Our brand sells flying gifts to teenagers and adults who want to film the garden or a holiday from the air and have never flown before. We need a camera quadcopter with propeller guards, made for us under contract. It must steady itself, send 720p video to a phone, and show at a glance which end is the nose. Owners fly it in large rooms and outdoors in light wind. By hand, they swap the battery, replace a broken propeller and take the camera off. Our service desk changes worn motors with a screwdriver and no soldering.

It must take the pack we already stock: two lithium polymer cells, 7.4 V, 2,000 mAh, 84 × 34 × 19 mm, 112 g. Handset and charger are separate.

The maker is a plastics moulder with a toy assembly line. Its presses take mouldings up to 350 mm square, and the line works with screwdrivers and hand presses.

| Need | Target or limit |
|---|---|
| Volume | 40,000 a year |
| Size, guards fitted | 560 × 560 × 210 mm at most |
| Take-off mass | 750 g at most |
| Flight on one charge | 0.13 h, at a mean of 100 W |
| Full thrust | at least 1.3 times the weight |
| Flat wall, met at up to 30° of bank | guard touches before any blade |
| Clearance under the camera | at least 25 mm |
| Level drop on a hard floor | 0.5 m, and flies again |
| Blocked rotor | power cut within 1 s |
| Control range outdoors | 30 m |
| Maker's price | US$30 |

## Design

**Hovering on 100 W**

The pack holds 7.4 × 2 = 14.8 Wh. At 100 W that is 0.148 h, so 0.13 h leaves 12% in the cells. The rotors must therefore hover the heaviest permitted craft, 750 g, for less than 100 W.

Each rotor then lifts 1.84 N. Ideal power is T^1.5/√(2ρA). A 230 mm rotor needs 7.9 W, or 14.4 W at the shaft if I assume a figure of merit of 0.55. Four take 58 W. Rotors of 115 mm would make a much smaller craft, but ideal power doubles when the diameter halves: 115 W at the shafts, before any motor loss. I choose 230 mm.

The price decides the motor. Brushless motors could turn these rotors directly, but each needs a three-phase controller. A brushed can of the 180 size needs one transistor and a diode. I estimate 1.83 mN·m per ampere, 0.45 A idle and 0.28 Ω with its leads. At full throttle, 5,000 rpm, a rotor takes about 46 mN·m. At a 6.5 A limit the bare motor gives (6.5 − 0.45) × 1.83 = 11 mN·m, a quarter of that, so it needs a reduction.

One spur stage of 11 and 66 teeth gives 6 to 1. At 5.5 A and 85% gear efficiency the rotor gets 5.05 × 1.83 × 6 × 0.85 = 47 mN·m. The motor still reaches (7.4 − 5.5 × 0.28)/0.00183 = 3,200 rad/s, or 5,100 rpm at the rotor. Thrust at 5,000 rpm, with a coefficient of 0.11, is 0.11 × 1.2 × 83.3² × 0.23⁴ = 2.6 N.

**Guards wider than the press**

The shafts stand on a 250 mm square, so neighbouring discs clear by 20 mm. Guards moulded with the body would make a part 504 mm square, and the press stops at 350. The body is therefore an X of two ABS shells, 293 mm square, and the guards and legs screw on. They are also what breaks first, so they should be replaceable.

A wall can come from any heading, so each guard must cover at least the outer 90° of its rotor. I give it 112°. The ring's outside radius is 127 mm against 115 mm at the blade tip. It lies about 8 mm below the tips, yet it still leads them to about 45° of bank. Polypropylene lets it bend and spring back. Three spokes carry it, and two posts and two screws hold it under the pod.

The shells meet at a level seam, with walls of 1.3 mm. Closed, each arm is a box 29 mm wide and 24 mm deep at its neck. Rotor lift bends the neck by 2.6 N × 41 mm = 107 N·mm, a couple of only about 5 N between crown and keel, or 6 N where the lens window cuts the keel. Landings will load it more. The two mouldings won't shrink alike, so 20 spigots on the upper shell sit in slots that run along the arms. Each slot locates across its arm, and the four arms together centre the shells.

**A drive that comes apart from below**

The wheel centres must hold, so one polycarbonate holder carries both the motor and the rotor shaft, 15.46 mm apart. Polycarbonate stays stiff to about 120 °C; the motor's heat over a full flight must be measured. Two 3 × 6 × 2.5 mm ball bearings sit at the ends of its tube, 18.2 mm between their middles. Lift pulls the shaft's head up against the lower bearing. The holder's three ears then press up on bosses in the upper shell, so their screws don't carry the lift.

The pinion is brass, for a press fit on a 2 mm shaft. The wheel is moulded acetal, which runs quietly on brass without oil. At the current limit the rotor torque is 56 mN·m, so the tooth force is 56/13.2 = 4.2 N on a 4 mm face.

For service, the motor hangs pinion up. The pinion is 5.5 mm across and passes through the 6.25 mm hole that centres the motor. Two holes in the pod's back let in a driver; the screw nearer the rotor's axis is reached through one of six holes in the wheel. With the pod cover off and the plug pulled, the motor drops out. All motors are wired alike, and the sockets set the direction of rotation.

A cross pin drives the propeller. A twisted collar keeps the pin in, and a pushed-on spinner locks the collar, so a propeller changes by hand. With its locking keys alone, the spinner would also seat on a collar that was never twisted, and a pin that slips out frees the propeller in flight. Two curved ribs inside the spinner therefore strike the cross pin first and hold the spinner 2.7 mm up, clear of the collar's grip.

**Pack, boards and camera**

The pack lies lengthwise under the middle, which keeps the balance on the rotor square. Its bay narrows from 37 × 24 mm at the door to 35 × 22 mm, so that the mould's slide draws out and the pack has 3 mm to swell. Foam at both ends takes up its length. The door hinges at the belly and has a moulded spring latch.

The main board lies above the bay on four screws. Its gyro, accelerometer and barometer steady the craft. Each motor has its own low-side transistor and current shunt, and a master switch sits in front of all four, so a stage that fails closed can still be cut off. Pairs of 22 AWG wire run along the open arms before the shells close; the pack has 18 AWG. Red lights in front and green behind show the nose.

The camera is a barrel with its own Wi-Fi board and an external aerial. Four hooks slide into the belly and a barb snaps in. I leave out a tilt drive, for price and mass. The camera's underside hangs 31.5 mm above the floor, which sets the legs at 103 mm from seat to ground.

**Tools and assembly**

At 40,000 a year nearly every body part is moulded. One design each of holder, cover, leg and guard serves all four corners; only the propellers need two hands. The upper shell draws straight off its mould, vents included. The lower needs three slides, for the bay and the hinge holes.

Drives are built on the bench and screwed into the upper shell. Boards, lenses and wires go into the lower. Boards, motors and LEDs must be bought with their leads soldered. Then the shells close, the motors are plugged in from below, and covers, pack, door, legs, guards, propellers and camera follow.

**Check against the brief**

- Size: met, 504 × 504 × 184 mm of 560 × 560 × 210 mm.
- Mass: met on an estimate of 600 g, against 750 g. A sum over the pieces may reach 670 g, so it must be weighed.
- Flight time: to be tested. I estimate 70 W in hover at 600 g and about 95 W at 750 g.
- Thrust: to be tested. At 7.4 V I calculate 10.3 N from four rotors: 1.7 times the weight at 600 g, 1.6 at 670 g and 1.4 at 750 g. As the pack runs down the voltage falls, and at 750 g anything under about 7.0 V misses the 1.3; mass must then come off, or the motor change.
- Wall contact: met to about 45°, against 30°.
- Camera clearance: met, 31.5 mm against 25 mm.
- Drop: to be tested, legs above all. Each must absorb up to 0.9 J; its stress has to be worked out first.
- Blocked rotor: set to cut at 0.5 s; to be tested.
- Range: to be tested.
- Changes by hand: drawn, but force and wear at latch, spinner and camera barb need testing.
- Steadiness, 720p video and light wind: to be tested.
- Press size: met; the largest moulding is 293 mm square, against 350 mm.
- Volume: not shown; mould cavities, cycle times and assembly hours must be worked out.
- Price: not costed; parts and labour must be added up before tooling. Brushed motors, shared tools and a fixed camera serve it.

Some weak spots stay open. The guard ring sits below the blades, so it stops walls but not a finger from above; the buyer must say whether that needs a cover. Brushed motors wear, hence the quick change. On a half-twisted collar the spinner's keys land on the cross pin and hold it only 1 mm up, where it still grips, so the instructions must show the full twist and a spinner with no gap beneath it, and the keys, with the collar's lugs beneath them, must be redrawn to hold it clear. There are 84 screws, which is a lot of labour.

design.py (build123d, millimetres) builds the pieces and their assembly, and ends with product, the parts list, where each made piece names the folder of its shop programs. Its other words: bodies: what moves as one, the first standing still; joins: how the copies of a body hold; joints: a tree, each at 0 in the pose drawn; after: joints that move first; holds_by: the pair that keeps a setting, or hand, or load; couples: gears, screws, belts and cables; cables: drawn only; order: each copy with the way it comes from, and how far; show: about six seconds of the product at work; comes_out: pulls right out; bends: pressed aside as the other moves; limbs: a latch, tab or flap that bends as part of its piece; yearly: how many are made in a year; spec: the ratings, loads, sizes and flows of such a product; drives: what moves each axis; tools: tool points with their payload; balances: it walks, flies, swims or balances. Part 1 of 3:

FILE: design.py
"""A camera quadcopter with four geared rotors and propeller guards.

The nose points to -y. Heights named _Z count from the seam of the two shells. What belongs to an arm
is drawn with x along the arm; what belongs to a pod has its origin on the rotor's axis.
"""

import math
from functools import cache

from build123d import *


# ---- Layout
SHAFT_SQUARE = 250
POD = SHAFT_SQUARE / math.sqrt(2)  # from the middle to a rotor's axis
SEAM_HEIGHT = 133
ARMS = (-45, -135, 135, 45)
ARM_NAMES = ("front left", "front right", "rear right", "rear left")  # the craft's own sides
SENSES = (-1, 1, -1, 1)  # 1: anticlockwise from above
BLADE_ANGLES = (44, -42, 42, -36)
WALL = 1.3
THIN = 1.2  # wall of the small mouldings
DRAFT, LONG_DRAFT = 1, 0.6  # the second on long cores and slides
CLEAR = 0.2  # between mouldings that slip together
SLIP, CRUSH = 0.08, 0.2  # on the diameter: the play of a moulded seat between its ribs, and the grip of crush ribs
TIGHT, GLUE = 0.03, 0.15  # the grip of a plug, or of a seat between its crush ribs; the play of a glued seat

# ---- Tapping screws and their bosses
SCREW_D, SCREW_HEAD_D, SCREW_HEAD_H = 2, 3.8, 1.66
SCREW_L, LONG_SCREW_L = 8, 12
PILOT_D, PASS_D, BOSS_D = 1.6, 2.3, 4.2
WELL_D, WELL_TUBE_D, WELL_FLOOR = 4.4, 6.5, 1.4
SPIGOT_D, SPIGOT_H = 3.8, 1.2

# ---- Skin of one arm, from the waist to the rotor's axis
SKIN = [  # spine x, rim x, rim y, crown z, keel z, fullness above, fullness below, lean at the rim
    (0, 39.5, 39.5, 29, -30, 0.56, 0.50, 0.14),
    (22, 52, 31, 28, -30, 0.55, 0.50, 0.14),
    (50, 68, 25.5, 23.5, -27.5, 0.55, 0.52, 0.12),
    (80, 88, 21.5, 18.5, -22.5, 0.56, 0.55, 0.10),
    (110, 113, 17.5, 14, -17, 0.58, 0.58, 0.08),
    (136, 136, 14.5, 12, -12, 0.60, 0.62, 0.08),
    (150, 150, 16.5, 16.5, -11.5, 0.62, 0.64, 0.12),
    (163, 163, 20, 22, -11.5, 0.72, 0.64, 0.16),
    (POD, POD, 21.5, 23, -11.5, 0.78, 0.64, 0.18),
]
CROWN_Z = SKIN[0][3]
OVER_Z, UNDER_Z = 35, -55  # clear of the shells

# ---- Upper shell
WINDOW_ANGLES = (-114, -42, 42, 114)
WINDOW_W, WINDOW_BACK, WINDOW_SILL_Z, WINDOW_HOOD_Z = 13, 15.6, 8.5, 12
POD_VENTS = [(146.5, 10.4), (151, 10.6), (155.5, 11.4)]  # x, back of the slot
POD_VENT_W, POD_VENT_Z = 2.2, 4.5
ARM_VENTS = [(73.5, 20.3), (77, 19.5), (80.5, 18.7), (84, 17.9)]
ARM_VENT_W, ARM_VENT_Z = 1.7, 2.2
POD_HOLE_D = 3.2  # two on the pod's back let a driver reach the motor's screws
HUB_HOLE_D = 7.5
SHELL_SCREWS = [(68, -12.5), (68, 12.5), (136, -8.6), (136, 8.6), (POD + 16.4, 0)]
SHELL_PILOT_Z = (11, 11, 6.5, 6.5, 9)
SHELL_FLOAT = 0.2  # more play each way along an arm, since the two shells never shrink alike
EDGE_RIBS, RIB = [(94, 16.4), (124, 11.8)], 0.9  # x, inner edge

# ---- Lower shell
BELLY_Z, BELLY_TOP_Z = -45, -1.5
BELLY_HALF_W, BELLY_TOP_HALF_W = 30.5, 37
NOSE_Y, NOSE_TOP_Y, NOSE_CORNER_Y, NOSE_HOLLOW = -47.5, -55, -68, 2
TAIL_Y, TAIL_SLOPE = 48, 8.5
BELLY_CORNER_R, BELLY_EDGE_R = 11, 9
STUD_D, STUD_H = 5, 3  # takes the sprue, and lies hidden in the camera mount
SPONSON_X, SPONSON_Y, SPONSON_W, SPONSON_L, SPONSON_Z = -28.7, -12, 15.6, 50, BELLY_Z - STUD_H
SPONSON_TOP_Z, SPONSON_CORNER_R, SPONSON_EDGE_R = -14, 5, 3
LEG_SEAT_Z, LEG_SCREWS = -30, (62, 80)
TENON, TENON_H = (10.9, 10.5), 6  # stands in the leg's hollow root, between its screw tubes
SEAT_RIB_L, SEAT_RIB_H = 20, 10  # ties each leg's boss to the flanks of the seat
BAY_HALF_W, BAY_ROOF_Z, BAY_CORNER_R = 18.5, -9, 3  # at the door
BAY_FRONT_Y, BAY_END_Y, BULKHEAD_FOOT_Z = -44.8, 54, -36.5
BAY_RIB_X, BAY_RIB_Z, BAY_RAIL_Z, BAY_RAIL_W = 5.5, -40, -16, 3  # the bay's tightest end is 35 by 22, so that the pack may swell
LEAD_HOLE = (9.9, 28, 8, 14.5)  # x, y, width, length: the pack's plug passes through the bay's roof
LEAD_SLOTS, LEAD_SLOT_W, LEAD_SLOT_Y = (7.9, 11.9), 1.75, 41.2  # pinch the two leads, and take the pull off their pads
BELLY_VENTS = [(77, 14), (81, 13), (85, 12.2), (89, 12)]
BELLY_VENT_W, BELLY_VENT_Z, BELLY_VENT_SLANT = 1.8, -8, 15
MOTOR_HATCH = (-27.8, -4.6, 8.4)  # from x, to x, half width
TUBE_SOCKET_Z, SLEEVE_Z, SLEEVE_WALL = -5.5, -7.5, 1  # tops of the sockets for the holder's tube and the motor's plug

# ---- Door
DOOR_GAP, KNUCKLE_D = 0.3, 4.4
HINGE_Y = TAIL_Y - BELLY_EDGE_R * math.tan(math.radians(90 - TAIL_SLOPE) / 2)
HINGE_Z = BELLY_Z + KNUCKLE_D / 2
HINGE_PIN_D, HINGE_PIN_L, HINGE_PIN_X, HINGE_PLAY = 2, 10, 13, 0.2
LATCH_W, LATCH_T, LATCH_BEND_Y, LATCH_TIP_Y = 12, 2.1, 37.5, 60
LATCH_LOW_Z, LATCH_HIGH_Z, LATCH_LIP = -18.4, -10.8, 1.5
CATCH_Y, CATCH_H, BARB_L = 50, 1.2, 3
DOOR_SWING, LATCH_SWING = 100, 7.5

# ---- Pod cover
CUP_TOP_Z, CUP_BOTTOM_Z, CUP_TAPER, CUP_EDGE_R = -12.5, -26.5, 8, 2
CUP_ENDS = [(-25, 11), (-2, 13.5)]  # centre x, radius
CUP_SCREWS, CUP_BOSS_Z, CUP_SEAT_Z = (-31, 7.4), -4.2, CUP_TOP_Z - SPIGOT_H - WELL_FLOOR
CUP_VENTS = [(-18, -19, 10), (-11.5, -19.5, 8.8), (-5, -20, 7.6)]  # x, z, length
CUP_VENT_W, CUP_VENT_SLANT = 3, 18
CUP_FLOOR_VENTS, CUP_FLOOR_VENT = (-21, -13, -5), (5.5, 10)

# ---- Lights
LENS_X, LENS_A, LENS_B, LENS_TOP_Z, LENS_DRAFT = 112, 19.2, 7.7, -2, 2
LENS_AXIS_Z, LENS_R, LENS_SAG, LENS_TILT = -11.6, 9, 4, 10.5
LENS_TAB_Y, LENS_TAB_W, LENS_TAB_T = 11.8, 5, 1.1
CLIP_W, CLIP_HALF_SPAN, CLIP_Z = 8, 7.4, 1.2
LED_D, LED_FLANGE_D, LED_FLANGE_H, LED_H, LED_LEAD_L, LED_PITCH = 5, 5.8, 1, 8.6, 4, 2.5

# ---- Drive
MODULE, PINION_TEETH, GEAR_TEETH, SHIFT, BACKLASH = 0.4, 11, 66, 0.35, 0.04  # backlash: off each wheel
RATIO = GEAR_TEETH / PINION_TEETH
MESH_EASE = 0.06  # on the centre distance, so that the holder's tolerance can't use up the backlash
MOTOR_X = -MODULE * (PINION_TEETH + GEAR_TEETH) / 2 - MESH_EASE
MOTOR_D, MOTOR_FLATS, MOTOR_L, MOTOR_CAP_L, MOTOR_FACE_Z = 20.4, 15.4, 32.1, 4, 9.4  # 180-size can
MOTOR_BOSS_D, MOTOR_BOSS_H, MOTOR_SHAFT_D, MOTOR_SHAFT_L = 6.15, 1.6, 2, 8
MOTOR_SCREW_X, MOTOR_SCREW_L, MOTOR_THREAD_L, MOTOR_TAG_Y, MOTOR_TAG_L = 6.15, 4, 3.5, 5.4, 2
PINION_Z, PINION_W, PINION_BORE, MOTOR_KNURL_D = 12.3, 5, 2, 2.03
BEARING_BORE, BEARING_D, BEARING_W, BEARING_RACE_D = 3, 6, 2.5, 4.2  # MR63ZZ
BEARING_GRIP = 0.04  # the ribs only centre it: polycarbonate would craze under more
TUBE_D, TUBE_BORE, TUBE_BOTTOM_Z, TUBE_TOP_Z = 8.4, 5, -9, 11.7
EAR_X, EAR_Y, TAIL_EAR_X, EAR_Z, EAR_T, EAR_W, EAR_CUP_D = 3.5, 16, -29.8, 1, 1.5, 4.8, 5.8
EARS = [(EAR_X, -EAR_Y), (EAR_X, EAR_Y), (TAIL_EAR_X, 0)]  # the motor hangs within their triangle
GEAR_FOOT_Z, GEAR_Z, GEAR_W, GEAR_RIM_D, GEAR_HUB_D = TUBE_TOP_Z + 0.25, 13, 4, 22.4, 6
GEAR_HOLES, GEAR_HOLE_D, GEAR_SEAT_L = 6, 4.3, 5
GEAR_MOUTH_L = 0.4  # the bore is round up to the ledge where its flat begins
GEAR_GATE_W, GEAR_GATE_DEPTH = 1.8, 0.6  # a notch that keeps the gate's stub below the propeller's seat
GEAR_HOLE_R = -MOTOR_X - MOTOR_SCREW_X  # each hole in turn uncovers the motor's inner screw
SHAFT_D, SHAFT_HEAD_D, SHAFT_HEAD_H, SHAFT_TOP_Z = 3, 4.2, 1, 41
SHAFT_FLAT, SHAFT_FLAT_Z, SHAFT_CHAMFER = 1.1, GEAR_FOOT_Z + GEAR_MOUTH_L, 0.3  # the flat lies 1.1 from the axis
CROSS_PIN_D, CROSS_PIN_L, CROSS_PIN_Z, CROSS_HOLE_D = 1.2, 8, 38, 1.25

# ---- Propeller, lock and spinner
HUB_D, HUB_Z, HUB_TOP_Z, HUB_CORE_D, HUB_BORE = 14.5, 24.5, 35.5, 11.4, 3.1
HUB_SPIGOT_D, HUB_SPIGOT_Z = 6, 39.6
UNDER_PIN_Z = CROSS_PIN_Z - CROSS_PIN_D / 2 - 0.25  # play for the lengths of gear, hub and shaft, which the thrust takes up
ROTOR_R, BLADE_EDGE = 115, 1
BLADE = [  # radius, width in plan, pitch angle, thickness, height of the chord's middle
    (5.8, 7, 36, 3.0, 30.2),
    (12, 13, 32, 2.8, 30.2),
    (21, 20, 27, 2.4, 30.2),
    (33, 23.5, 22, 2.1, 30.3),
    (50, 22, 17.5, 1.9, 30.5),
    (72, 19, 14, 1.6, 30.8),
    (94, 16, 12, 1.5, 31),
    (110, 13.5, 11, 1.4, 31.2),
]
BLADE_TIP_W, BLADE_TIP_R, BLADE_CAMBER = 12.5, 5, 0.05
COLLAR_D, COLLAR_BORE, COLLAR_H, COLLAR_LUG_ARC, COLLAR_TWIST = 10.7, 8.6, 4.5, 70, 70
KEY_R, KEY_W, KEY_Z, KEY_ANGLE, KEY_LEAD = 3.17, 1.1, 2.1, -25, 0.7  # the spinner's two keys, and their slots in the collar
STRIKE_R, STRIKE_Z, STRIKE_ANGLE, STRIKE_ARC = (3.2, 3.95), 0.4, 87, 90  # the spinner's two curved ribs; they stand between the collar's lugs
SPINNER = [(7.25, 0), (6.7, 4.5), (5.3, 9), (3.3, 12.8), (0, 15.5)]  # radius, height
SPINNER_ROOM = [(4.1, 8.6), (2.4, 12), (0, 14)]

# ---- Guard
GUARD_R, GUARD_HALF_ARC, GUARD_Z, GUARD_RING = 125, 56, 19, (4, 5.2)
SPOKE_W, SPOKE_ROOT_H, SPOKE_TIP_H, SPOKE_EDGE_R = 4.5, 6.4, 4.4, 1.8
SPOKE_ROOT_Z, SPOKE_RISE_FROM, SPOKE_CURVE = -4.5, 26, 1.8
SPOKE_ROOT_R, SPOKE_ROOT_ANGLE, GUARD_EDGE_R = 22.6, 37, 1.5
BLEND_R, BLEND_T = 6, 2.8  # where the spokes meet the ring
GUARD_HUB = [(21.9, -1.2), (20.7, -4.2), (18.1, -7.3), (14.6, -9.6), (14.6, -11.4), (18.6, -11.4), (23.2, -7.4), (24.6, -4.2), (24.2, -1.2)]
GUARD_HUB_HALF_ARC = 50
GUARD_POST_X, GUARD_POST_Y, GUARD_POST_D, GUARD_POST_Z = 12.8, 9.6, 5, (-11.4, -5.5)

# ---- Leg; heights from the floor
LEG = [  # height, inner x, outer x, half width
    (SEAM_HEIGHT + LEG_SEAT_Z, 55, 89.5, 7),
    (93, 56.5, 97, 6.8),
    (85, 62.5, 103, 6.6),
    (77, 75, 109, 6.4),
    (67, 91.5, 116, 6.2),
    (55, 106.5, 123.5, 6),
    (41, 119, 131.5, 5.7),
    (25, 129, 139.5, 5.4),
    (7.5, 136, 145.5, 5.1),
]
LEG_WALL, LEG_EDGE_R, LEG_CHANNEL_FROM = 1.5, 1.5, 10
LEG_ARCH_X, LEG_ARCH_D = 95.5, 11  # the channel's round upper end
FOOT_X, FOOT_D, FOOT_RIM_H, FOOT_TOP_X, FOOT_TOP_D, FOOT_H = 146, 27, 1.6, 141.5, 15, 8.5

# ---- Camera; sizes from its own axis
CAMERA_HEIGHT = 55
CAMERA = [(-31.5, 16.8), (-27, 19.5), (-18, 22.4), (-5, 23.5), (9, 22.9), (19, 20.8), (25, 17)]  # y, radius
CAMERA_TAIL_Y, CAMERA_TAIL_R = 27.5, 11
CAMERA_SCREWS = [(x, y) for y in (-19.5, 16.5) for x in (-15.5, 15.5)]
TOWER_Y, TOWER_L, TOWER_W, TOWER_Z, TOWER_ROOT_Z = -1.5, 25, 29, 26.5, 12
BEZEL_D, BEZEL_FACE_Y, BEZEL_FLANGE_D, BEZEL_FLANGE_Y, BEZEL_CHAMFER = 30, -36, 32, -30.1, 1
BEZEL_KEY_W, BEZEL_KEY_L = 3, 1.8
EYE_D, EYE_DEPTH, EYE_HOLE_D = 12.5, 0.8, 7.4  # the sunk ring round the lens
TOWER_PEG_X, TOWER_PEG_D = 8, 2.4
LENS_BARREL_D, LENS_BARREL_L, LENS_GLASS_D, LENS_HOLDER, LENS_HOLDER_L = 12, 3.6, 7, 14, 5
AERIAL_X, AERIAL_D, AERIAL_L, AERIAL_NECK_D = 4.5, 5, 24, 3.4
CAMERA_LEAD_X, CAMERA_CORE_D, RELIEF_L = -4.5, 0.8, 4
CAMERA_BOARD, CAMERA_BOARD_Y, CAMERA_BOARD_Z, CAMERA_PADS_Y = (37, 42, 1), -1.5, -2.2, 18.5
CAMERA_FOOT_Z = CAMERA_BOARD_Z + CAMERA_BOARD[2]
MOUNT_Z = CAMERA_HEIGHT + TOWER_Z - SEAM_HEIGHT
MOUNT_Y, MOUNT_L, MOUNT_SCREWS = -5.5, 37, (-7, 6)
HOOK_X, HOOK_YS, HOOK_W, HOOK_T, HOOK_TOE, HOOK_TOE_T = 10.8, (-19, 5), 3.6, 3, 3.5, 1.8
TOE_RAMP = (1.5, 0.7)  # length and rise of the lead-in under each toe
TONGUE_W, TONGUE_T, TONGUE_ROOT_Y, TONGUE_TIP_Y, TONGUE_BARB_Y, TONGUE_BARB_W, TONGUE_BARB_H = 13, 1.9, -13, -35, -31, 7, 0.6

# ---- Electrics
PACK = (34, 84, 19)
PAD, PAD_CORNER_R, PAD_Z, NOSE_PAD_T, DOOR_PAD_T = (30, 15), 2, -29.4, 4, 10  # soft foam; the shut door squeezes both by 30%
PACK_PLUG, PACK_PLUG_Y = (13, 13, 6.5), 4
BALANCE_PLUG, BALANCE_PLUG_X, BALANCE_PLUG_Y, BALANCE_PITCH = (9.8, 7.5, 4.1), -10, 23, 2.5  # JST XH, three ways
BOARD, BOARD_Z, BOARD_CORNER_R, BOARD_HOLE_D = (62, 65, 1.6), -1, 2, 2.2
BOARD_SCREWS = [(x, y) for y in (-28.5, 28.5) for x in (-17, 17)]
PACK_PADS, PACK_HOLE_D = [(6.4, 29.8), (11.8, 29.8)], 1.75  # plus, minus
MOTOR_PAD_X, MOTOR_PAD_YS = 28.5, {-1: (0.4, 5), 1: (21, 16.4)}  # plus, minus; front and rear
MOTOR_SOCKET, MOTOR_SOCKET_X, MOTOR_SOCKET_Y = (7, 3.6, SLEEVE_Z - CUP_TOP_Z), 0.3, 7.5
MOTOR_PLUG_H, MOTOR_PLUG_PITCH, SOCKET_FLANGE, SOCKET_TAG_L = 4, 3, 1, 2.5
LIMIT_AMPS = 6.5  # to which the controller holds each motor
AERIAL_PAD, AERIAL_HOLE_D = (24.5, -19), 0.6
WIRE_AERIAL_D, WIRE_AERIAL_L, WIRE_AERIAL_LEAN, WIRE_AERIAL_TURN = 1, 31, 55, 160  # a quarter wave
SOCKET, SOCKET_OFFSET, SOCKET_PITCH, SOCKET_PIN, SOCKET_HOLE_D = (9.9, 4.5, 6), 0.55, 2, 0.5, 0.75  # JST PH, four ways
PLUG_WINDOW = (9.2, 11.4)  # leaves room for a fingernail on both sides of the camera's plug
SOCKETS = {"front lights": (0, -28.5, 0), "rear lights": (-8.8, 28.5, 0), "switch": (-27, -14, 90)}
SWITCH_BOARD, SWITCH_BOARD_Z, SWITCH_BOARD_SCREWS = (11, 44, 1.2), -38.5, (-18.8, 18.8)
SWITCH_Y, CAMERA_SOCKET_Y, SWITCH_PADS_Y, SWITCH_PADS_PITCH = -8.5, 9.6, 1.2, 2.4
PACK_WIRE, MOTOR_WIRE, LIGHT_WIRE = 2, 1.4, 0.9  # 18, 22 and 28 AWG

# ---- Power switch, as sold
SLIDE_SWITCH_L = 12.7  # body length along the travel
SLIDE_SWITCH_W = 6.9  # body width
SLIDE_SWITCH_H = 8  # body height, along the lever
SLIDE_SWITCH_TURN = 0  # 0: lever up from the board, 90: lever level with the board
SLIDE_SWITCH_MID = 4.0  # height of the body's middle above the board
SLIDE_SWITCH_LEVER = 4  # how far the lever stands out
SLIDE_SWITCH_LEVER_X = 4  # lever size along the travel
SLIDE_SWITCH_LEVER_Y = 3  # lever size across
SLIDE_SWITCH_TRAVEL = 4  # travel from one position to the next
SLIDE_SWITCH_WAYS = 2  # positions
SLIDE_SWITCH_PINS = [[-4.7, 0], [0, 0], [4.7, 0]]  # pins' places on the board, x and y
SLIDE_SWITCH_PEGS = []  # x of the frame's solder legs, if it has them
SLIDE_SWITCH_PIN = 1.2  # pin width
SWITCH_PITCH, SWITCH_HOLE_D = SLIDE_SWITCH_PINS[-1][0], 1.6

X, Y, Z = Vector(1, 0, 0), Vector(0, 1, 0), Vector(0, 0, 1)
BOTH = (-1, 1)
ON_BASE = (Align.CENTER, Align.CENTER, Align.MIN)
UNDER_TOP = (Align.CENTER, Align.CENTER, Align.MAX)


# ---------------------------------------------------------------- Features that recur

def slope(degrees):
    return math.tan(math.radians(degrees))


def pin(x, y, d, z0, z1):
    """A plain round hole or peg between two heights."""
    return Solid.make_cylinder(d / 2, abs(z1 - z0), Plane((x, y, min(z0, z1))))


def long_hole(x, y, d, z0, z1):
    """A hole that locates across its arm and floats along it; those of the four arms together centre the shells."""
    with BuildPart() as hole:
        with BuildSketch(Plane((x, y, z0))):
            SlotCenterToCenter(2 * SHELL_FLOAT, d)
        extrude(amount=z1 - z0)
    return hole.part.solid()


def post(x, y, d, root, tip, draft=DRAFT):
    """A boss or core pin, d across at its tip and wider towards its root."""
    high = abs(tip - root)
    return Solid.make_cone(d / 2 + high * slope(draft), d / 2, high, Plane((x, y, root), z_dir=(0, 0, tip - root)))


def pilot(x, y, mouth, end, draft=DRAFT):
    """The tapered hole for a tapping screw."""
    deep, r = abs(end - mouth), PILOT_D / 2 + 0.06
    return Solid.make_cone(r, r - deep * slope(draft), deep, Plane((x, y, mouth), z_dir=(0, 0, end - mouth)))


def spigot(x, y, z):
    """The end of a screw boss, which hangs from z and centres in the piece below."""
    r = SPIGOT_D / 2
    return turned([(0, 0), (r, 0), (r, 0.3 - SPIGOT_H), (r - 0.3, -SPIGOT_H), (0, -SPIGOT_H)]).moved(Pos(x, y, z))


def lead_in(x, y, d, mouth, way, size=0.3):
    """The chamfer at the mouth of a hole that runs up (way 1) or down."""
    return Solid.make_cone(d / 2 + 2 * size, d / 2 - size, 3 * size, Plane((x, y, mouth - way * size), z_dir=(0, 0, way)))


def crush_ribs(d, way, entry, end, angles, grip=CRUSH, root=CRUSH / 2):
    """Low V-shaped ribs on a shaft (way 1) or in a bore that mates with diameter d; they fade out towards the entry."""
    ramp = math.copysign(0.6, end - entry)
    with BuildPart() as rib:
        for z, sunk in ((entry, CRUSH), (entry + ramp, 0), (end, 0)):
            tip, foot = d / 2 + way * (grip / 2 - sunk), d / 2 - way * (root + sunk)
            with BuildSketch(Plane.XY.offset(z)):
                Polygon((tip, 0), (foot, way * 0.3), (foot, -way * 0.3), align=None)
        loft(ruled=True)
    return [rib.part.solid().rotate(Axis.Z, angle) for angle in angles]


def pad(x, y, w, l, root, tip, draft=DRAFT, r=0.0):
    """A rib, pocket or slot, w by l at its tip and wider towards its root."""
    grow = abs(tip - root) * slope(draft)
    with BuildPart() as shape:
        for z, more in ((root, grow), (tip, 0)):
            with BuildSketch(Plane((x, y, z))):
                if r:
                    RectangleRounded(w + 2 * more, l + 2 * more, r + more)
                else:
                    Rectangle(w + 2 * more, l + 2 * more)
        loft(ruled=True)
    return shape.part.solid()


def notch(x, back, w, root, tip, side, reach=12):
    """A vent in a flank: the mould's blade stands at back from the middle and reaches outward."""
    return pad(x, side * (back + reach / 2), w, reach, root, tip)


def prism(plane, outline, half):
    """An outline on a plane, extruded to both sides."""
    with BuildPart() as shape:
        with BuildSketch(plane):
            with BuildLine():
                Polyline(*outline, close=True)
            make_face()
        extrude(amount=half, both=True)
    return shape.part.solid()


def turned(outline, arc=360):
    """An outline of (radius, height), revolved about z evenly to both sides of +x."""
    with BuildPart() as shape:
        with BuildSketch(Plane.XZ):
            with BuildLine():
                Polyline(*outline, close=True)
            make_face()
        revolve(axis=Axis.Z, revolution_arc=arc)
    return shape.part.solid().rotate(Axis.Z, -arc / 2 * (arc < 360))


def on_arms(features):
    return [Rot(0, 0, angle) * feature for angle in ARMS for feature in features]


def on_pod(features):
    return [Pos(POD, 0, 0) * feature for feature in features]


# ---------------------------------------------------------------- Skin

def tangents(points, steps, first, last):
    """Tangents of a fair curve through points, which starts and ends in the given directions."""
    chords = [(b - a) / h for a, b, h in zip(points, points[1:], steps)]
    inner = [(p * k + q * h) / (h + k) for p, q, h, k in zip(chords, chords[1:], steps, steps[1:])]
    return [first * chords[0].dot(first), *inner, last * chords[-1].dot(last)]


@cache
def skin(side, wall=0.0):
    """The X above (1) or below (-1) the seam, or the room inside its wall: each flank is lofted through
    the rows of SKIN, from the waist, where it meets its neighbour smoothly, to the pod's round end."""
    steps = [math.hypot(b[1] - a[1], b[2] - a[2]) for a, b in zip(SKIN, SKIN[1:])]
    waist = (X - Y).normalized()
    spine = [Vector(row[0], 0, row[3 if side > 0 else 4]) for row in SKIN]
    rim = [Vector(row[1], row[2], 0) for row in SKIN]
    sections = []
    for row, top, edge, along, around in zip(SKIN, spine, rim, tangents(spine, steps, X, X), tangents(rim, steps, waist, X)):
        full, lean = row[5 if side > 0 else 6] + 0.005 * wall, row[7]
        top -= along.normalized().cross(Y) * wall * side
        edge -= Z.cross(around.normalized()) * wall * math.hypot(1, lean)
        out = Vector(edge.X - top.X, edge.Y, 0)
        shoulder = top + (out + Z * out.X * along.Z / along.X) * full
        cheek = edge + (Z * top.Z - out.normalized() * abs(top.Z) * lean) * full
        sections.append([top, shoulder, cheek, edge])
    ways = list(zip(*(tangents(line, steps, waist if k else X, X) for k, line in enumerate(zip(*sections)))))
    ways[0] = (ways[0][0] * 0.3, *ways[0][1:])
    flank = [Face.make_bezier_surface([a, [p + t * h / 3 for p, t in zip(a, leave)], [p - t * h / 3 for p, t in zip(b, reach)], b])
             for a, b, leave, reach, h in zip(sections, sections[1:], ways, ways[1:], steps)]
    dome = Face.revolve(Edge.make_bezier(*sections[-1]), -180, Axis((POD, 0, 0), Z))
    cover = Shell([face.rotate(Axis.Z, angle) for angle in ARMS for face in (*flank, *(f.mirror(Plane.XZ) for f in flank), dome)])
    seam = Wire([edge for edge in cover.edges() if abs((edge @ 0.5).Z) < 1e-6])
    return Solid(Shell([*cover.faces(), Face(seam)]))


def edge_ribs(side):
    """Short ribs that stiffen the rim of an arm."""
    return [pad(x, s * (y + 5), RIB, 10, side * 16, side * 0.3) for x, y in EDGE_RIBS for s in BOTH]


# ---------------------------------------------------------------- Upper shell

@cache
def upper_openings():
    windows = [Rot(0, 0, a) * pad(WINDOW_BACK + 5, 0, 10, WINDOW_W, OVER_Z, WINDOW_SILL_Z, r=1) for a in WINDOW_ANGLES]
    pod_vents = [notch(x, back, POD_VENT_W, OVER_Z, POD_VENT_Z, s) for x, back in POD_VENTS for s in BOTH]
    arm_vents = [notch(x, back, ARM_VENT_W, CROWN_Z / 2, ARM_VENT_Z, s) for x, back in ARM_VENTS for s in BOTH]
    holes = [pin(MOTOR_X + s * MOTOR_SCREW_X, 0, POD_HOLE_D, OVER_Z, GEAR_Z) for s in BOTH]
    return on_arms([*on_pod([*windows, *holes, pin(0, 0, HUB_HOLE_D, OVER_Z, GEAR_Z)]), *pod_vents, *arm_vents])


@cache
def upper_room():
    shoulder = EAR_Z + EAR_T + SPIGOT_H
    with BuildPart() as room:
        add(skin(1, WALL))
        hoods = [Rot(0, 0, a) * pad(WINDOW_BACK + 5, 0, 10 + 2 * THIN, WINDOW_W + 2 * THIN, OVER_Z, WINDOW_HOOD_Z, r=1 + THIN) for a in WINDOW_ANGLES]
        bosses = [post(x, y, BOSS_D, OVER_Z, -SPIGOT_H) for x, y in SHELL_SCREWS]
        ear_bosses = [post(x, y, BOSS_D, OVER_Z, shoulder) + spigot(x, y, shoulder) for x, y in EARS]
        add(on_arms([*on_pod(hoods + ear_bosses), *bosses, *edge_ribs(1)]), mode=Mode.SUBTRACT)
    return room.part


def upper_spigots():
    return on_arms([spigot(x, y, 0) for x, y in SHELL_SCREWS])


def upper_pilots():
    ear_top = EAR_Z + EAR_T
    return on_arms([*(pilot(x, y, -SPIGOT_H - 0.2, z) for (x, y), z in zip(SHELL_SCREWS, SHELL_PILOT_Z)),
                    *(pilot(POD + x, y, ear_top - 0.2, EAR_Z + SCREW_L + 1) for x, y in EARS)])


def make_upper_shell():
    with BuildPart() as shell:
        add(skin(1))
        add(upper_room(), mode=Mode.SUBTRACT)
        add(upper_spigots())
        add(upper_openings() + upper_pilots(), mode=Mode.SUBTRACT)
    return shell.part


# ---------------------------------------------------------------- Lower shell

def tail_y(z):
    """The outside of the sloping tail at that height."""
    return TAIL_Y + (z - BELLY_Z) * slope(TAIL_SLOPE)


def bay_draft(y):
    """How far each face of the bay has closed in at y."""
    return (BAY_END_Y - y) * slope(LONG_DRAFT)


def bay_floor_z(y):
    return BELLY_Z + WALL + bay_draft(y)


@cache
def belly(wall=0.0):
    rise = wall / (BELLY_TOP_Z - BELLY_Z)
    foot = (BELLY_Z, BELLY_HALF_W, NOSE_Y, NOSE_Y - NOSE_HOLLOW)
    top = (BELLY_TOP_Z, BELLY_TOP_HALF_W, NOSE_TOP_Y, NOSE_CORNER_Y)
    with BuildPart() as body:
        for z, half, nose, corner in ([a + (b - a) * rise for a, b in zip(foot, top)], top):
            with BuildSketch(Plane.XY.offset(z)) as plan:
                with BuildLine():
                    Polyline((wall - half, corner + wall), (wall - half, tail_y(z) - wall), (half - wall, tail_y(z) - wall), (half - wall, corner + wall))
                    ThreePointArc((half - wall, corner + wall), (0, nose + wall), (wall - half, corner + wall))
                make_face()
                fillet(plan.vertices(), BELLY_CORNER_R - wall)
        loft(ruled=True)
        fillet(body.edges().group_by(Axis.Z)[0], BELLY_EDGE_R - wall)
    return body.part


def sponson(wall=0.0):
    """The bulge beside the bay that houses the switch board."""
    with BuildPart() as body:
        add(pad(SPONSON_X, SPONSON_Y, SPONSON_W - 2 * wall, SPONSON_L - 2 * wall, SPONSON_TOP_Z, SPONSON_Z + wall, 3, SPONSON_CORNER_R - wall))
        fillet(body.edges().group_by(Axis.Z)[0], SPONSON_EDGE_R - wall)
    return body.part


def leg_section(z, inner, outer, half, edge_r=LEG_EDGE_R):
    """A level cut through a leg: round towards the body, square to the outside."""
    with BuildSketch(Plane.XY.offset(z)) as section:
        with Locations(((inner + outer) / 2, 0)):
            Rectangle(outer - inner, 2 * half)
        fillet(section.vertices().group_by(Axis.X)[0], half * 0.8)
        fillet(section.vertices().group_by(Axis.X)[-1], edge_r)
    return section.sketch.face()


def leg_seat(wall=0.0):
    _, inner, outer, half = LEG[0]
    flare = 1.5
    with BuildPart() as seat:
        loft([leg_section(LEG_SEAT_Z + wall, inner + wall, outer - wall, half - wall),
              leg_section(LEG_SEAT_Z / 2, inner + wall - flare, outer - wall + flare, half - wall + flare)], ruled=True)
        add(pad(sum(LEG_SCREWS) / 2, 0, TENON[0] - 2 * wall, TENON[1] - 2 * wall, LEG_SEAT_Z + wall, LEG_SEAT_Z + wall - TENON_H, r=2 - wall))
        if not wall:
            chamfer(seat.edges().group_by(Axis.Z)[0], 0.5)
    return seat.part


def cup_body(top, bottom, wall=0.0):
    """The egg-shaped taper of a pod cover, and of its seat on the shell."""
    (x0, r0), (x1, r1) = CUP_ENDS
    turn = math.asin((r1 - r0) / (x1 - x0))
    with BuildPart() as body:
        for z in (top, bottom):
            grow = (z - CUP_TOP_Z) * slope(CUP_TAPER) - wall
            a, b = [(x - (r + grow) * math.sin(turn), (r + grow) * math.cos(turn)) for x, r in CUP_ENDS]
            with BuildSketch(Plane.XY.offset(z)):
                with BuildLine():
                    Line(a, b)
                    ThreePointArc(b, (x1 + r1 + grow, 0), (b[0], -b[1]))
                    Line((b[0], -b[1]), (a[0], -a[1]))
                    ThreePointArc((a[0], -a[1]), (x0 - r0 - grow, 0), a)
                make_face()
        loft(ruled=True)
    return body.part


def lens_outline(root, tip, grow):
    """The oval shaft of a light lens."""
    with BuildPart() as shaft:
        for z in (root, tip):
            more = grow + (z - LENS_TOP_Z) * slope(LENS_DRAFT)
            with BuildSketch(Plane.XY.offset(z)):
                Ellipse(LENS_A + more, LENS_B + more)
        loft(ruled=True)
    return shaft.part


@cache
def lower_body(wall=0.0):
    with BuildPart() as body:
        add(skin(-1, wall))
        add([belly(wall), *on_arms([leg_seat(wall), *on_pod([cup_body(CUP_TOP_Z / 2, CUP_TOP_Z + wall, wall)])])])
        add(sponson(wall))
        if not wall:
            add([post(0, 0, STUD_D, BELLY_Z, BELLY_Z - STUD_H), *on_arms(on_pod([spigot(x, 0, CUP_TOP_Z) for x in CUP_SCREWS]))])
    return body.part


def along_bay(section, front=NOSE_CORNER_Y, rear=BAY_END_Y):
    """A loft along the bay; section gives x, bottom, top, width and corner radius for a draft allowance."""
    with BuildPart() as shape:
        for y in (front, rear):
            x, bottom, top, w, r = section(bay_draft(y))
            with BuildSketch(Plane.XZ.offset(-y)) as face:
                with Locations((x, (bottom + top) / 2)):
                    Rectangle(w, top - bottom)
                if r:
                    fillet(face.vertices().group_by(Axis.Y)[-1], r)
        loft(ruled=True)
    return shape.part


@cache
def bay():
    """The battery bay with its doorway, which one slide forms from the rear."""
    with BuildPart() as room:
        add(along_bay(lambda d: (0, BELLY_Z + WALL + d, BAY_ROOF_Z - d, 2 * (BAY_HALF_W - d), BAY_CORNER_R), BAY_FRONT_Y))
        add(belly(WALL), mode=Mode.INTERSECT)
        add(along_bay(lambda d: (0, BELLY_Z - WALL + d, BAY_ROOF_Z - d, 2 * (BAY_HALF_W - d), BAY_CORNER_R), HINGE_Y - KNUCKLE_D / 2 - DOOR_GAP, POD))
        rail_end = tail_y(BAY_RAIL_Z) - WALL - 0.1
        for s in BOTH:
            add(along_bay(lambda d: (s * BAY_RIB_X, BELLY_Z, BAY_RIB_Z + d, RIB + 2 * d, 0), rear=HINGE_Y - KNUCKLE_D), mode=Mode.SUBTRACT)
            add(along_bay(lambda d: (s * BAY_HALF_W, BAY_RAIL_Z - d, BAY_RAIL_Z + THIN + d, 2 * (BAY_RAIL_W + d), 0), rear=rail_end), mode=Mode.SUBTRACT)
    return room.part


def bay_walls():
    """Roof and sides of the bay, and the flat bulkhead that stops the pack."""
    front = BAY_FRONT_Y - THIN
    with BuildPart() as walls:
        for y in (NOSE_CORNER_Y, -NOSE_CORNER_Y):
            half, top = BAY_HALF_W - bay_draft(y) + WALL, BAY_ROOF_Z - bay_draft(y) + WALL
            foot = half + (top - UNDER_Z) * slope(LONG_DRAFT)
            with BuildSketch(Plane.XZ.offset(-y)):
                Polygon((-foot, UNDER_Z), (foot, UNDER_Z), (half, top), (-half, top), align=None)
        loft(ruled=True)
        before = [(front, 0), (front + BULKHEAD_FOOT_Z * slope(LONG_DRAFT), BULKHEAD_FOOT_Z), (-POD, BULKHEAD_FOOT_Z), (-POD, 0)]
        add(prism(Plane.YZ, before, POD), mode=Mode.SUBTRACT)
    return walls.part


def hinge_holes():
    """Holes for the door's pins, each formed by a side slide."""
    return [Solid.make_cylinder((HINGE_PIN_D + SLIP) / 2, POD, Plane((s * (BAY_HALF_W - 1), HINGE_Y, HINGE_Z), z_dir=(s, 0, 0))) for s in BOTH]


def lower_pilots():
    """What the core forms besides the room: pilot holes, sockets and the holes in the bay's roof."""
    x, y, w, l = LEAD_HOLE
    lens_seat = LENS_TOP_Z - LENS_TAB_T
    return [*on_arms([*(long_hole(x, y, SPIGOT_D + CLEAR, -SPIGOT_H, 1) for x, y in SHELL_SCREWS),
                      *(pilot(LENS_X, s * LENS_TAB_Y, lens_seat + 0.2, LENS_TOP_Z + THIN - SCREW_L - 0.6) for s in BOTH),
                      pad(POD + MOTOR_SOCKET_X, MOTOR_SOCKET_Y, MOTOR_SOCKET[0] + GLUE, MOTOR_SOCKET[1] + GLUE, SLEEVE_Z + 1, CUP_TOP_Z, LONG_DRAFT)]),
            *(pilot(x, y, BOARD_Z + 0.2, BOARD_Z + BOARD[2] - SCREW_L - 0.6) for x, y in BOARD_SCREWS),
            *(pilot(SPONSON_X, SPONSON_Y + y, SWITCH_BOARD_Z + 0.2, SPONSON_Z + WALL) for y in SWITCH_BOARD_SCREWS),
            pad(x, y, w, l, 1, BAY_ROOF_Z - 1, r=1), *(pad(slot, LEAD_SLOT_Y - 3, LEAD_SLOT_W, 6 + PACK_WIRE + CLEAR, 1, BAY_ROOF_Z - 1, r=0.8) for slot in LEAD_SLOTS),
            pad(0, CATCH_Y - BARB_L / 2 - CLEAR, LATCH_W + 1, BARB_L + 4 * CLEAR, BAY_ROOF_Z + 2, BAY_ROOF_Z - 1)]


def guard_bosses():
    """They take the guards' screws, and stand a little above the seam."""
    top = GUARD_POST_Z[0] + LONG_SCREW_L + 0.6
    return on_arms(on_pod([post(GUARD_POST_X, s * GUARD_POST_Y, BOSS_D, GUARD_POST_Z[1] + THIN / 2, top) for s in BOTH]))


@cache
def lower_room():
    lens_seat = LENS_TOP_Z - LENS_TAB_T
    guard_posts = [(GUARD_POST_X, s * GUARD_POST_Y) for s in BOTH]
    with BuildPart() as room:
        add(lower_body(WALL))
        tubes = [post(x, y, WELL_TUBE_D, UNDER_Z, 0, LONG_DRAFT) for x, y in SHELL_SCREWS]
        leg_bosses = [post(x, 0, BOSS_D, UNDER_Z, LEG_SEAT_Z + LONG_SCREW_L + 0.5) for x in LEG_SCREWS]
        seat_ribs = [pad(x, 0, RIB, SEAT_RIB_L, LEG_SEAT_Z, LEG_SEAT_Z + SEAT_RIB_H) for x in LEG_SCREWS]
        lens_posts = [post(LENS_X, s * LENS_TAB_Y, BOSS_D, UNDER_Z, lens_seat) for s in BOTH]
        bore = TUBE_D / 2 + CLEAR
        inside = [(bore - 0.08, UNDER_Z / 4), (bore, TUBE_SOCKET_Z - 0.8), (bore + 0.5, TUBE_SOCKET_Z)]
        socket = turned([*inside, (bore + 1.1, TUBE_SOCKET_Z), (bore + 1.2, UNDER_Z / 4)], 250)
        socket -= Pos(SHELL_FLOAT, 0) * turned([*inside, (0, TUBE_SOCKET_Z), (0, UNDER_Z / 4)])  # the holder's tube floats with the upper shell
        sleeve = pad(MOTOR_SOCKET_X, MOTOR_SOCKET_Y, *(size + GLUE + 2 * SLEEVE_WALL for size in MOTOR_SOCKET[:2]), CUP_TOP_Z, SLEEVE_Z)
        in_pod = [socket, sleeve, *(post(x, 0, BOSS_D, UNDER_Z, CUP_BOSS_Z) for x in CUP_SCREWS),
                  *(post(x, y, GUARD_POST_D + 2.4, UNDER_Z, GUARD_POST_Z[1] + THIN) for x, y in guard_posts)]
        add(on_arms([*tubes, *leg_bosses, *seat_ribs, *lens_posts, *on_pod(in_pod), *edge_ribs(-1)]), mode=Mode.SUBTRACT)
        hinge_lugs = pad(0, HINGE_Y, 2 * BELLY_TOP_HALF_W, KNUCKLE_D, UNDER_Z, HINGE_Z + KNUCKLE_D / 2)
        add([bay_walls(), hinge_lugs, *(post(x, y, BOSS_D, BAY_ROOF_Z - 1, BOARD_Z) for x, y in BOARD_SCREWS),
             *(post(SPONSON_X, SPONSON_Y + y, BOSS_D, UNDER_Z, SWITCH_BOARD_Z) for y in SWITCH_BOARD_SCREWS)], mode=Mode.SUBTRACT)
    return room.part


@cache
def lower_openings():
    """What the cavity forms from below: screw wells, vents and the ways through the floor."""
    head_seat = -SPIGOT_H - WELL_FLOOR
    wells = [feature for x, y in SHELL_SCREWS for feature in (post(x, y, WELL_D, LEG_SEAT_Z + 1, head_seat, LONG_DRAFT), long_hole(x, y, PASS_D, head_seat - 1, -SPIGOT_H / 2))]
    leg_pilots = [pilot(x, 0, LEG_SEAT_Z - 0.2, LEG_SEAT_Z + LONG_SCREW_L - 0.7, LONG_DRAFT) for x in LEG_SCREWS]
    vents = [Pos(x, s * back) * Rot(0, 0, -s * BELLY_VENT_SLANT) * notch(0, 0, BELLY_VENT_W, LEG_SEAT_Z, BELLY_VENT_Z, s) for x, back in BELLY_VENTS for s in BOTH]
    window = Pos(LENS_X, 0) * Solid.extrude(Face(Wire([Edge.make_ellipse(LENS_A - 0.1, LENS_B - 0.1, Plane.XY.offset(LEG_SEAT_Z))])), Z * (BELLY_VENT_Z - LEG_SEAT_Z))
    x0, x1, half = MOTOR_HATCH
    in_pod = [pad((x0 + x1) / 2, 0, x1 - x0, 2 * half, CUP_TOP_Z - 1, CUP_TOP_Z + 3, r=3),
              *(pilot(x, 0, CUP_TOP_Z - SPIGOT_H - 0.2, CUP_BOSS_Z - 1) for x in CUP_SCREWS),
              *(post(GUARD_POST_X, s * GUARD_POST_Y, GUARD_POST_D + CLEAR, CUP_TOP_Z, GUARD_POST_Z[1]) for s in BOTH),
              *(pilot(GUARD_POST_X, s * GUARD_POST_Y, GUARD_POST_Z[1] - 0.2, GUARD_POST_Z[0] + LONG_SCREW_L + 0.6) for s in BOTH)]
    below, above = SPONSON_Z - 1, BELLY_Z + 3
    slots = [pad(s * HOOK_X, y - (HOOK_TOE + 2 * CLEAR) / 2, HOOK_W + 2 * CLEAR, HOOK_T + HOOK_TOE + 2 * CLEAR, below, above) for y in HOOK_YS for s in BOTH]
    catch = pad(0, TONGUE_BARB_Y + BARB_L / 2, TONGUE_BARB_W + 2 * CLEAR, BARB_L + 2 * CLEAR, below, above)
    lever = pad(SPONSON_X, SPONSON_Y + SWITCH_Y, SLIDE_SWITCH_LEVER_Y + 1, SLIDE_SWITCH_LEVER_X + SLIDE_SWITCH_TRAVEL + 1, below, BELLY_Z, r=0.5)
    plug = pad(SPONSON_X, SPONSON_Y + CAMERA_SOCKET_Y, *PLUG_WINDOW, below, BELLY_Z, r=0.5)
    return [*on_arms([*wells, *leg_pilots, *vents, window, *on_pod(in_pod)]), *slots, catch, lever, plug]


def make_lower_shell():
    with BuildPart() as shell:
        add(lower_body())
        add(lower_room(), mode=Mode.SUBTRACT)
        add(guard_bosses())
        add(bay(), mode=Mode.SUBTRACT)
        add(lower_openings() + lower_pilots() + hinge_holes(), mode=Mode.SUBTRACT)
    return shell.part


def door_arc(wall, turn):
    """A point (y, z) on the door's rounded foot, turn degrees up from the belly."""
    r = BELLY_EDGE_R - wall
    return HINGE_Y + r * math.sin(math.radians(turn)), BELLY_Z + BELLY_EDGE_R - r * math.cos(math.radians(turn))


def latch_outline(inset):
    """The U of the latch spring, as (y, z) of its lower root, bend and upper tip."""
    r = (LATCH_HIGH_Z - LATCH_LOW_Z) / 2 - inset
    middle = (LATCH_HIGH_Z + LATCH_LOW_Z) / 2
    open_by = (LATCH_TIP_Y - LATCH_BEND_Y) * slope(LONG_DRAFT) * (1 if inset else 0.5)
    close_by = 0 if inset else open_by
    return [(tail_y(LATCH_LOW_Z) - WALL / 2, middle - r - open_by), (LATCH_BEND_Y, middle - r + close_by), (LATCH_BEND_Y - r + close_by, middle),
            (LATCH_BEND_Y, middle + r - close_by), (LATCH_TIP_Y, middle + r + open_by)]


def door_notch():
    """The finger notch in the door's top, with the inside of the latch spring."""
    root, low, bend, high, tip = latch_outline(LATCH_T)
    with BuildPart() as room:
        with BuildSketch(Plane.YZ):
            with BuildLine():
                Polyline(high, tip, (tip[0], 0), (2 * tip[0], 0), (2 * tip[0], root[1] - 1), root, low)
                ThreePointArc(low, bend, high)
            make_face()
        extrude(amount=LATCH_W / 2 + 1.2, both=True)
    return room.part


def make_battery_door():
    """Hinged below and latched above. About 5 N on the tab frees the barb, and the foam pushes the door ajar. Drawn in its place."""
    half, top, r, upright = BAY_HALF_W - DOOR_GAP, BAY_ROOF_Z - DOOR_GAP, KNUCKLE_D / 2, 90 - TAIL_SLOPE
    over_knuckle = math.degrees(math.acos((BELLY_EDGE_R - KNUCKLE_D) / (BELLY_EDGE_R - WALL)))
    with BuildPart() as door:
        with BuildSketch(Plane.YZ):
            with BuildLine():
                ThreePointArc(door_arc(0, 0), door_arc(0, upright / 2), door_arc(0, upright))
                Polyline(door_arc(0, upright), (tail_y(top), top), (tail_y(top) - WALL, top), door_arc(WALL, upright))
                ThreePointArc(door_arc(WALL, upright), door_arc(WALL, (upright + over_knuckle) / 2), door_arc(WALL, over_knuckle + 1))
                Line(door_arc(WALL, over_knuckle + 1), (HINGE_Y, HINGE_Z + r))
                ThreePointArc((HINGE_Y, HINGE_Z + r), (HINGE_Y - r, HINGE_Z), door_arc(0, 0))
            make_face()
        extrude(amount=half, both=True)
        add(along_bay(lambda d: (0, UNDER_Z, top - d, 2 * (half - d) - 0.1, BAY_CORNER_R), 0, BAY_END_Y + 1), mode=Mode.INTERSECT)
        with Locations((0, TAIL_Y, LATCH_LOW_Z + LATCH_T)):
            Box(LATCH_W + 2.4, 20, 20, align=ON_BASE, mode=Mode.SUBTRACT)
        root, low, bend, high, tip = latch_outline(0)
        barb, lip, side = BAY_ROOF_Z + CATCH_H, tip[1] + LATCH_LIP, LATCH_W / 2
        with BuildPart() as latch:
            with BuildSketch(Plane.YZ):
                with BuildLine():
                    Polyline(high, (CATCH_Y - BARB_L - 2, tip[1]), (CATCH_Y - 0.6, barb - 0.02), (CATCH_Y, barb), (CATCH_Y, tip[1]),
                             (tip[0] - LATCH_LIP - 0.3, tip[1]), (tip[0] - LATCH_LIP, lip), (tip[0] - 0.5, lip), (tip[0], lip - 0.5),
                             (tip[0], tip[1] - LATCH_T - 0.1), (root[0], root[1] + LATCH_T), root, low)
                    ThreePointArc(low, bend, high)
                make_face()
            extrude(amount=LATCH_W, both=True)
            flank = [(side - abs(y - root[0]) * slope(LONG_DRAFT), y) for y in (0, root[0], 2 * root[0])]
            add(prism(Plane.XY, flank + [(-x, y) for x, y in reversed(flank)], POD), mode=Mode.INTERSECT)
        add(door_notch(), mode=Mode.SUBTRACT)
        with BuildSketch(Plane.YZ):  # the knuckle is cored out between its pins
            with BuildLine():
                foot = [door_arc(WALL + 0.1, (over_knuckle + 2) * k / 2) for k in range(3)]
                ThreePointArc(*foot)
                Polyline(foot[-1], (HINGE_Y - 2 * r, foot[-1][1] + 1), (HINGE_Y - 2 * r, foot[0][1] - 0.2), foot[0])
            make_face()
        extrude(amount=HINGE_PIN_X - 1.6, both=True, mode=Mode.SUBTRACT)
        add(door_holes(), mode=Mode.SUBTRACT)
    return door.part


def door_holes():
    return [Solid.make_cylinder((HINGE_PIN_D + HINGE_PLAY) / 2, POD, Plane((s * (HINGE_PIN_X - 0.3), HINGE_Y, HINGE_Z), z_dir=(s, 0, 0))) for s in BOTH]


def foam_pad(thickness):
    """Self-adhesive."""
    with BuildPart() as foam:
        with BuildSketch():
            RectangleRounded(*PAD, PAD_CORNER_R)
        extrude(amount=thickness)
    return foam.part


def make_nose_pad():
    return foam_pad(NOSE_PAD_T)


def make_door_pad():
    return foam_pad(DOOR_PAD_T)


# ---------------------------------------------------------------- Covers and lights of an arm

def rounded_cup(wall):
    with BuildPart() as cup:
        add(cup_body(CUP_TOP_Z, CUP_BOTTOM_Z + wall, wall))
        fillet(cup.edges().group_by(Axis.Z)[0], CUP_EDGE_R - wall)
    return cup.part


def cup_scallops(grow):
    """The recesses at both ends of a pod cover, in which its screws sit."""
    reach, top = 8, CUP_TOP_Z + grow if grow else CUP_SEAT_Z
    return [pad(x + math.copysign(reach / 2, x), 0, reach + WELL_D + 2 * grow, WELL_D + 2 * grow, CUP_BOTTOM_Z - 1, top, r=WELL_D / 2 + grow - 0.1)
            for x in CUP_SCREWS]

def cup_room():
    with BuildPart() as room:
        add(rounded_cup(THIN))
        add(cup_scallops(1), mode=Mode.SUBTRACT)
        add([pin(x, 0, SPIGOT_D + CLEAR, CUP_TOP_Z - SPIGOT_H, CUP_TOP_Z) for x in CUP_SCREWS])  # for the shell's spigots
    return room.part


def cup_openings():
    below = CUP_BOTTOM_Z - 1
    return [*cup_scallops(0), *(pin(x, 0, PASS_D, below, CUP_TOP_Z) for x in CUP_SCREWS),
            *(pad(x, 0, *CUP_FLOOR_VENT, below, CUP_BOTTOM_Z + 2, r=1) for x in CUP_FLOOR_VENTS)]


def cup_vents(side):
    """Three slanted slots in one flank."""
    with BuildPart() as slots:
        with BuildSketch(Plane.XZ):
            for x, z, length in CUP_VENTS:
                with Locations((x, z)):
                    RectangleRounded(CUP_VENT_W, length, 1, rotation=CUP_VENT_SLANT)
        extrude(amount=2 * CUP_ENDS[1][1], dir=(0, side, 0))
    return slots.part.solids()


def make_pod_cover():
    with BuildPart() as cover:
        add(rounded_cup(0))
        add(cup_room(), mode=Mode.SUBTRACT)
        add(cup_openings(), mode=Mode.SUBTRACT)
        for side in BOTH:
            add(cup_vents(side), mode=Mode.SUBTRACT)
    return cover.part


def lens_body(wall):
    """An oval tub whose bottom is a spindle that lies along the arm's keel."""
    end = LENS_A + 5
    drop = LENS_SAG * (end / LENS_A) ** 2
    with BuildPart() as spindle:
        with BuildSketch(Plane.XY):
            with BuildLine():
                ThreePointArc((-end, LENS_R - drop - wall), (0, LENS_R - wall), (end, LENS_R - drop - wall))
                Polyline((end, LENS_R - drop - wall), (end, 0), (-end, 0), (-end, LENS_R - drop - wall))
            make_face()
        revolve(axis=Axis.X, revolution_arc=-180)
        Box(2 * end, 2 * end, end, align=ON_BASE)
    with BuildPart() as body:
        add(lens_outline(LENS_TOP_Z, LEG_SEAT_Z, -wall))
        add(Pos(0, 0, LENS_AXIS_Z) * Rot(0, -LENS_TILT, 0) * spindle.part, mode=Mode.INTERSECT)
    return body.part


def make_light_lens():
    with BuildPart() as lens:
        add(lens_body(0))
        with BuildSketch(Plane.XY.offset(LENS_TOP_Z)):  # tabs
            SlotCenterToCenter(2 * LENS_TAB_Y, LENS_TAB_W, rotation=90)
            with Locations(*[(0, s * LENS_TAB_Y) for s in BOTH]):
                Circle(PASS_D / 2, mode=Mode.SUBTRACT)
        extrude(amount=-LENS_TAB_T)
        add(lens_body(LENS_TAB_T), mode=Mode.SUBTRACT)
    return lens.part


def clip_outline(reach):
    """The underside of the wire clip's bridge, as (y, z)."""
    flank = [(reach, LENS_TOP_Z), (CLIP_HALF_SPAN, LENS_TOP_Z), (CLIP_HALF_SPAN - 0.4, CLIP_Z)]
    return flank + [(-y, z) for y, z in reversed(flank)]


def make_wire_clip():
    """A bridge over the motor leads that carries the LED and holds the lens down."""
    reach = LENS_TAB_Y + LENS_TAB_W / 2
    back = [(math.copysign(min(abs(y) + THIN, reach), y), z + THIN) for y, z in reversed(clip_outline(reach))]
    with BuildPart() as clip:
        add(prism(Plane.YZ, clip_outline(reach) + back, CLIP_W))
        add(pad(0, 0, CLIP_W, 2 * reach - 0.3, LENS_TOP_Z, CLIP_Z + THIN, 1, 2.5), mode=Mode.INTERSECT)
        with Locations((0, 0, CLIP_Z + THIN)):
            Hole((LED_D + GLUE) / 2)
            with Locations(*[(0, s * LENS_TAB_Y) for s in BOTH]):
                Hole(PASS_D / 2)
    return clip.part


def make_led():
    with BuildPart() as led:
        Cylinder(LED_D / 2, LED_H, align=ON_BASE)
        fillet(led.edges().group_by(Axis.Z)[-1], LED_D / 2 - 0.1)
        Cylinder(LED_FLANGE_D / 2, LED_FLANGE_H, align=ON_BASE)
        with GridLocations(LED_PITCH, 0, 2, 1):
            Box(0.5, 0.5, LED_LEAD_L, align=UNDER_TOP)
    return led.part


# ---------------------------------------------------------------- Rotor drive

def motor_section(z, grow=0.0):
    with BuildSketch(Plane.XY.offset(z)) as section:
        Circle(MOTOR_D / 2 + grow)
        Rectangle(2 * MOTOR_D, MOTOR_FLATS + 2 * grow, mode=Mode.INTERSECT)
    return section.sketch.face()


def make_motor_can():
    with BuildPart() as can:
        extrude(motor_section(0), MOTOR_L - MOTOR_CAP_L, dir=-Z)
        fillet(can.edges().group_by(Axis.Z)[-1], 0.8)
        extrude(motor_section(MOTOR_CAP_L - MOTOR_L, -0.3), MOTOR_CAP_L, dir=-Z)  # brush cap
        Cylinder(MOTOR_BOSS_D / 2, MOTOR_BOSS_H, align=ON_BASE)
        with Locations((0, 0, -MOTOR_L)):
            Cylinder(MOTOR_BOSS_D / 2, MOTOR_BOSS_H, align=UNDER_TOP)
            with GridLocations(0, 2 * MOTOR_TAG_Y, 1, 2):
                Box(2, 0.4, MOTOR_TAG_L, align=UNDER_TOP)  # solder tags
        add([pin(0, 0, MOTOR_SHAFT_D + 0.04, -MOTOR_L, MOTOR_BOSS_H), *(pin(s * MOTOR_SCREW_X, 0, SCREW_D, -MOTOR_THREAD_L, 0) for s in BOTH)], mode=Mode.SUBTRACT)
    return can.part


def make_motor_shaft():
    with BuildPart() as shaft:
        add(pin(0, 0, MOTOR_SHAFT_D, 0.1 - MOTOR_L, MOTOR_SHAFT_L))
        add(pin(0, 0, MOTOR_KNURL_D, PINION_Z - MOTOR_FACE_Z, MOTOR_SHAFT_L))  # straight knurl
        chamfer(shaft.edges().group_by(Axis.Z)[-1], 0.2)
    return shaft.part


def tip_radius(teeth, shift):
    return MODULE * (teeth / 2 + 1 + shift)


def gear_outline(teeth, shift, z):
    """Involute teeth of 20 degrees, the first on +x."""
    pressure = math.radians(20)
    base, tip, root = MODULE * teeth / 2 * math.cos(pressure), tip_radius(teeth, shift), MODULE * (teeth / 2 - 1.25 + shift)
    half = (math.pi / 2 + 2 * shift * math.tan(pressure) - BACKLASH / MODULE) / teeth + math.tan(pressure) - pressure

    def flank(k, side, r):
        roll = math.acos(min(base / r, 1))
        angle = 2 * math.pi * k / teeth + side * (half - math.tan(roll) + roll)
        return r * math.cos(angle), r * math.sin(angle), z

    start = max(base, root)
    radii = [start + (tip - start) * (step / 4) ** 1.5 for step in range(5)]
    edges = []
    for k in range(teeth):
        edges += [Edge.make_spline([flank(k, side, r) for r in radii]) for side in BOTH]
        edges += [Edge.make_line(flank(k, -1, tip), flank(k, 1, tip)), Edge.make_line(flank(k, 1, root), flank(k + 1, -1, root))]
        edges += [Edge.make_line(flank(k, side, root), flank(k, side, base)) for side in BOTH if root < base]
    return Face(Wire(edges))


def make_pinion():
    with BuildPart() as pinion:
        extrude(gear_outline(PINION_TEETH, SHIFT, 0), PINION_W, dir=Z)
        add([pin(0, 0, PINION_BORE, 0, PINION_W), lead_in(0, 0, PINION_BORE, 0, 1, 0.2)], mode=Mode.SUBTRACT)
    return pinion.part


def gear_recess(side):
    """The ring-shaped hollow above (1) or below the gear's web."""
    web, face = GEAR_Z + GEAR_W / 2 + side * THIN / 2, GEAR_Z + GEAR_W / 2 + side * (GEAR_W / 2 + 0.01)
    return turned([(GEAR_HUB_D / 2 + 0.2, web), (GEAR_RIM_D / 2 - 0.1, web), (GEAR_RIM_D / 2, face), (GEAR_HUB_D / 2 + 0.12, face)])


def gear_bore():
    """A D that drives the shaft by its flat; above that seat it is relieved. Its ledge stops on the end of the flat, and so sets the end play."""
    with BuildPart() as bore:
        add(pin(0, 0, SHAFT_D - TIGHT, GEAR_FOOT_Z, HUB_Z))
        split(bisect_by=Plane.YZ.offset(SHAFT_FLAT), keep=Keep.BOTTOM)
        add(pin(0, 0, SHAFT_D - TIGHT, GEAR_FOOT_Z, SHAFT_FLAT_Z))
        add([lead_in(0, 0, SHAFT_D, GEAR_FOOT_Z, 1, 0.2), post(0, 0, SHAFT_D + 2 * SLIP, HUB_Z, GEAR_FOOT_Z + GEAR_SEAT_L)])
    return bore.part


def make_spur_gear():
    with BuildPart() as gear:
        extrude(gear_outline(GEAR_TEETH, -SHIFT, GEAR_Z), GEAR_W, dir=Z)
        add([gear_recess(side) for side in BOTH], mode=Mode.SUBTRACT)
        add(turned([(0, GEAR_FOOT_Z), (BEARING_RACE_D / 2 + 0.1, GEAR_FOOT_Z), (GEAR_HUB_D / 2 + 0.11, GEAR_Z), (GEAR_HUB_D / 2, HUB_Z), (0, HUB_Z)]))
        with PolarLocations(GEAR_HOLE_R, GEAR_HOLES):
            Hole(GEAR_HOLE_D / 2, 2 * HUB_Z)
        add(gear_bore(), mode=Mode.SUBTRACT)
        add(pad(GEAR_HUB_D / 2, 0, GEAR_HUB_D, GEAR_GATE_W, HUB_Z, HUB_Z - GEAR_GATE_DEPTH, 3), mode=Mode.SUBTRACT)
        add(crush_ribs(SHAFT_D, -1, GEAR_FOOT_Z + 0.3, GEAR_FOOT_Z + GEAR_SEAT_L, (60, 140, 220, 300)))
    return gear.part
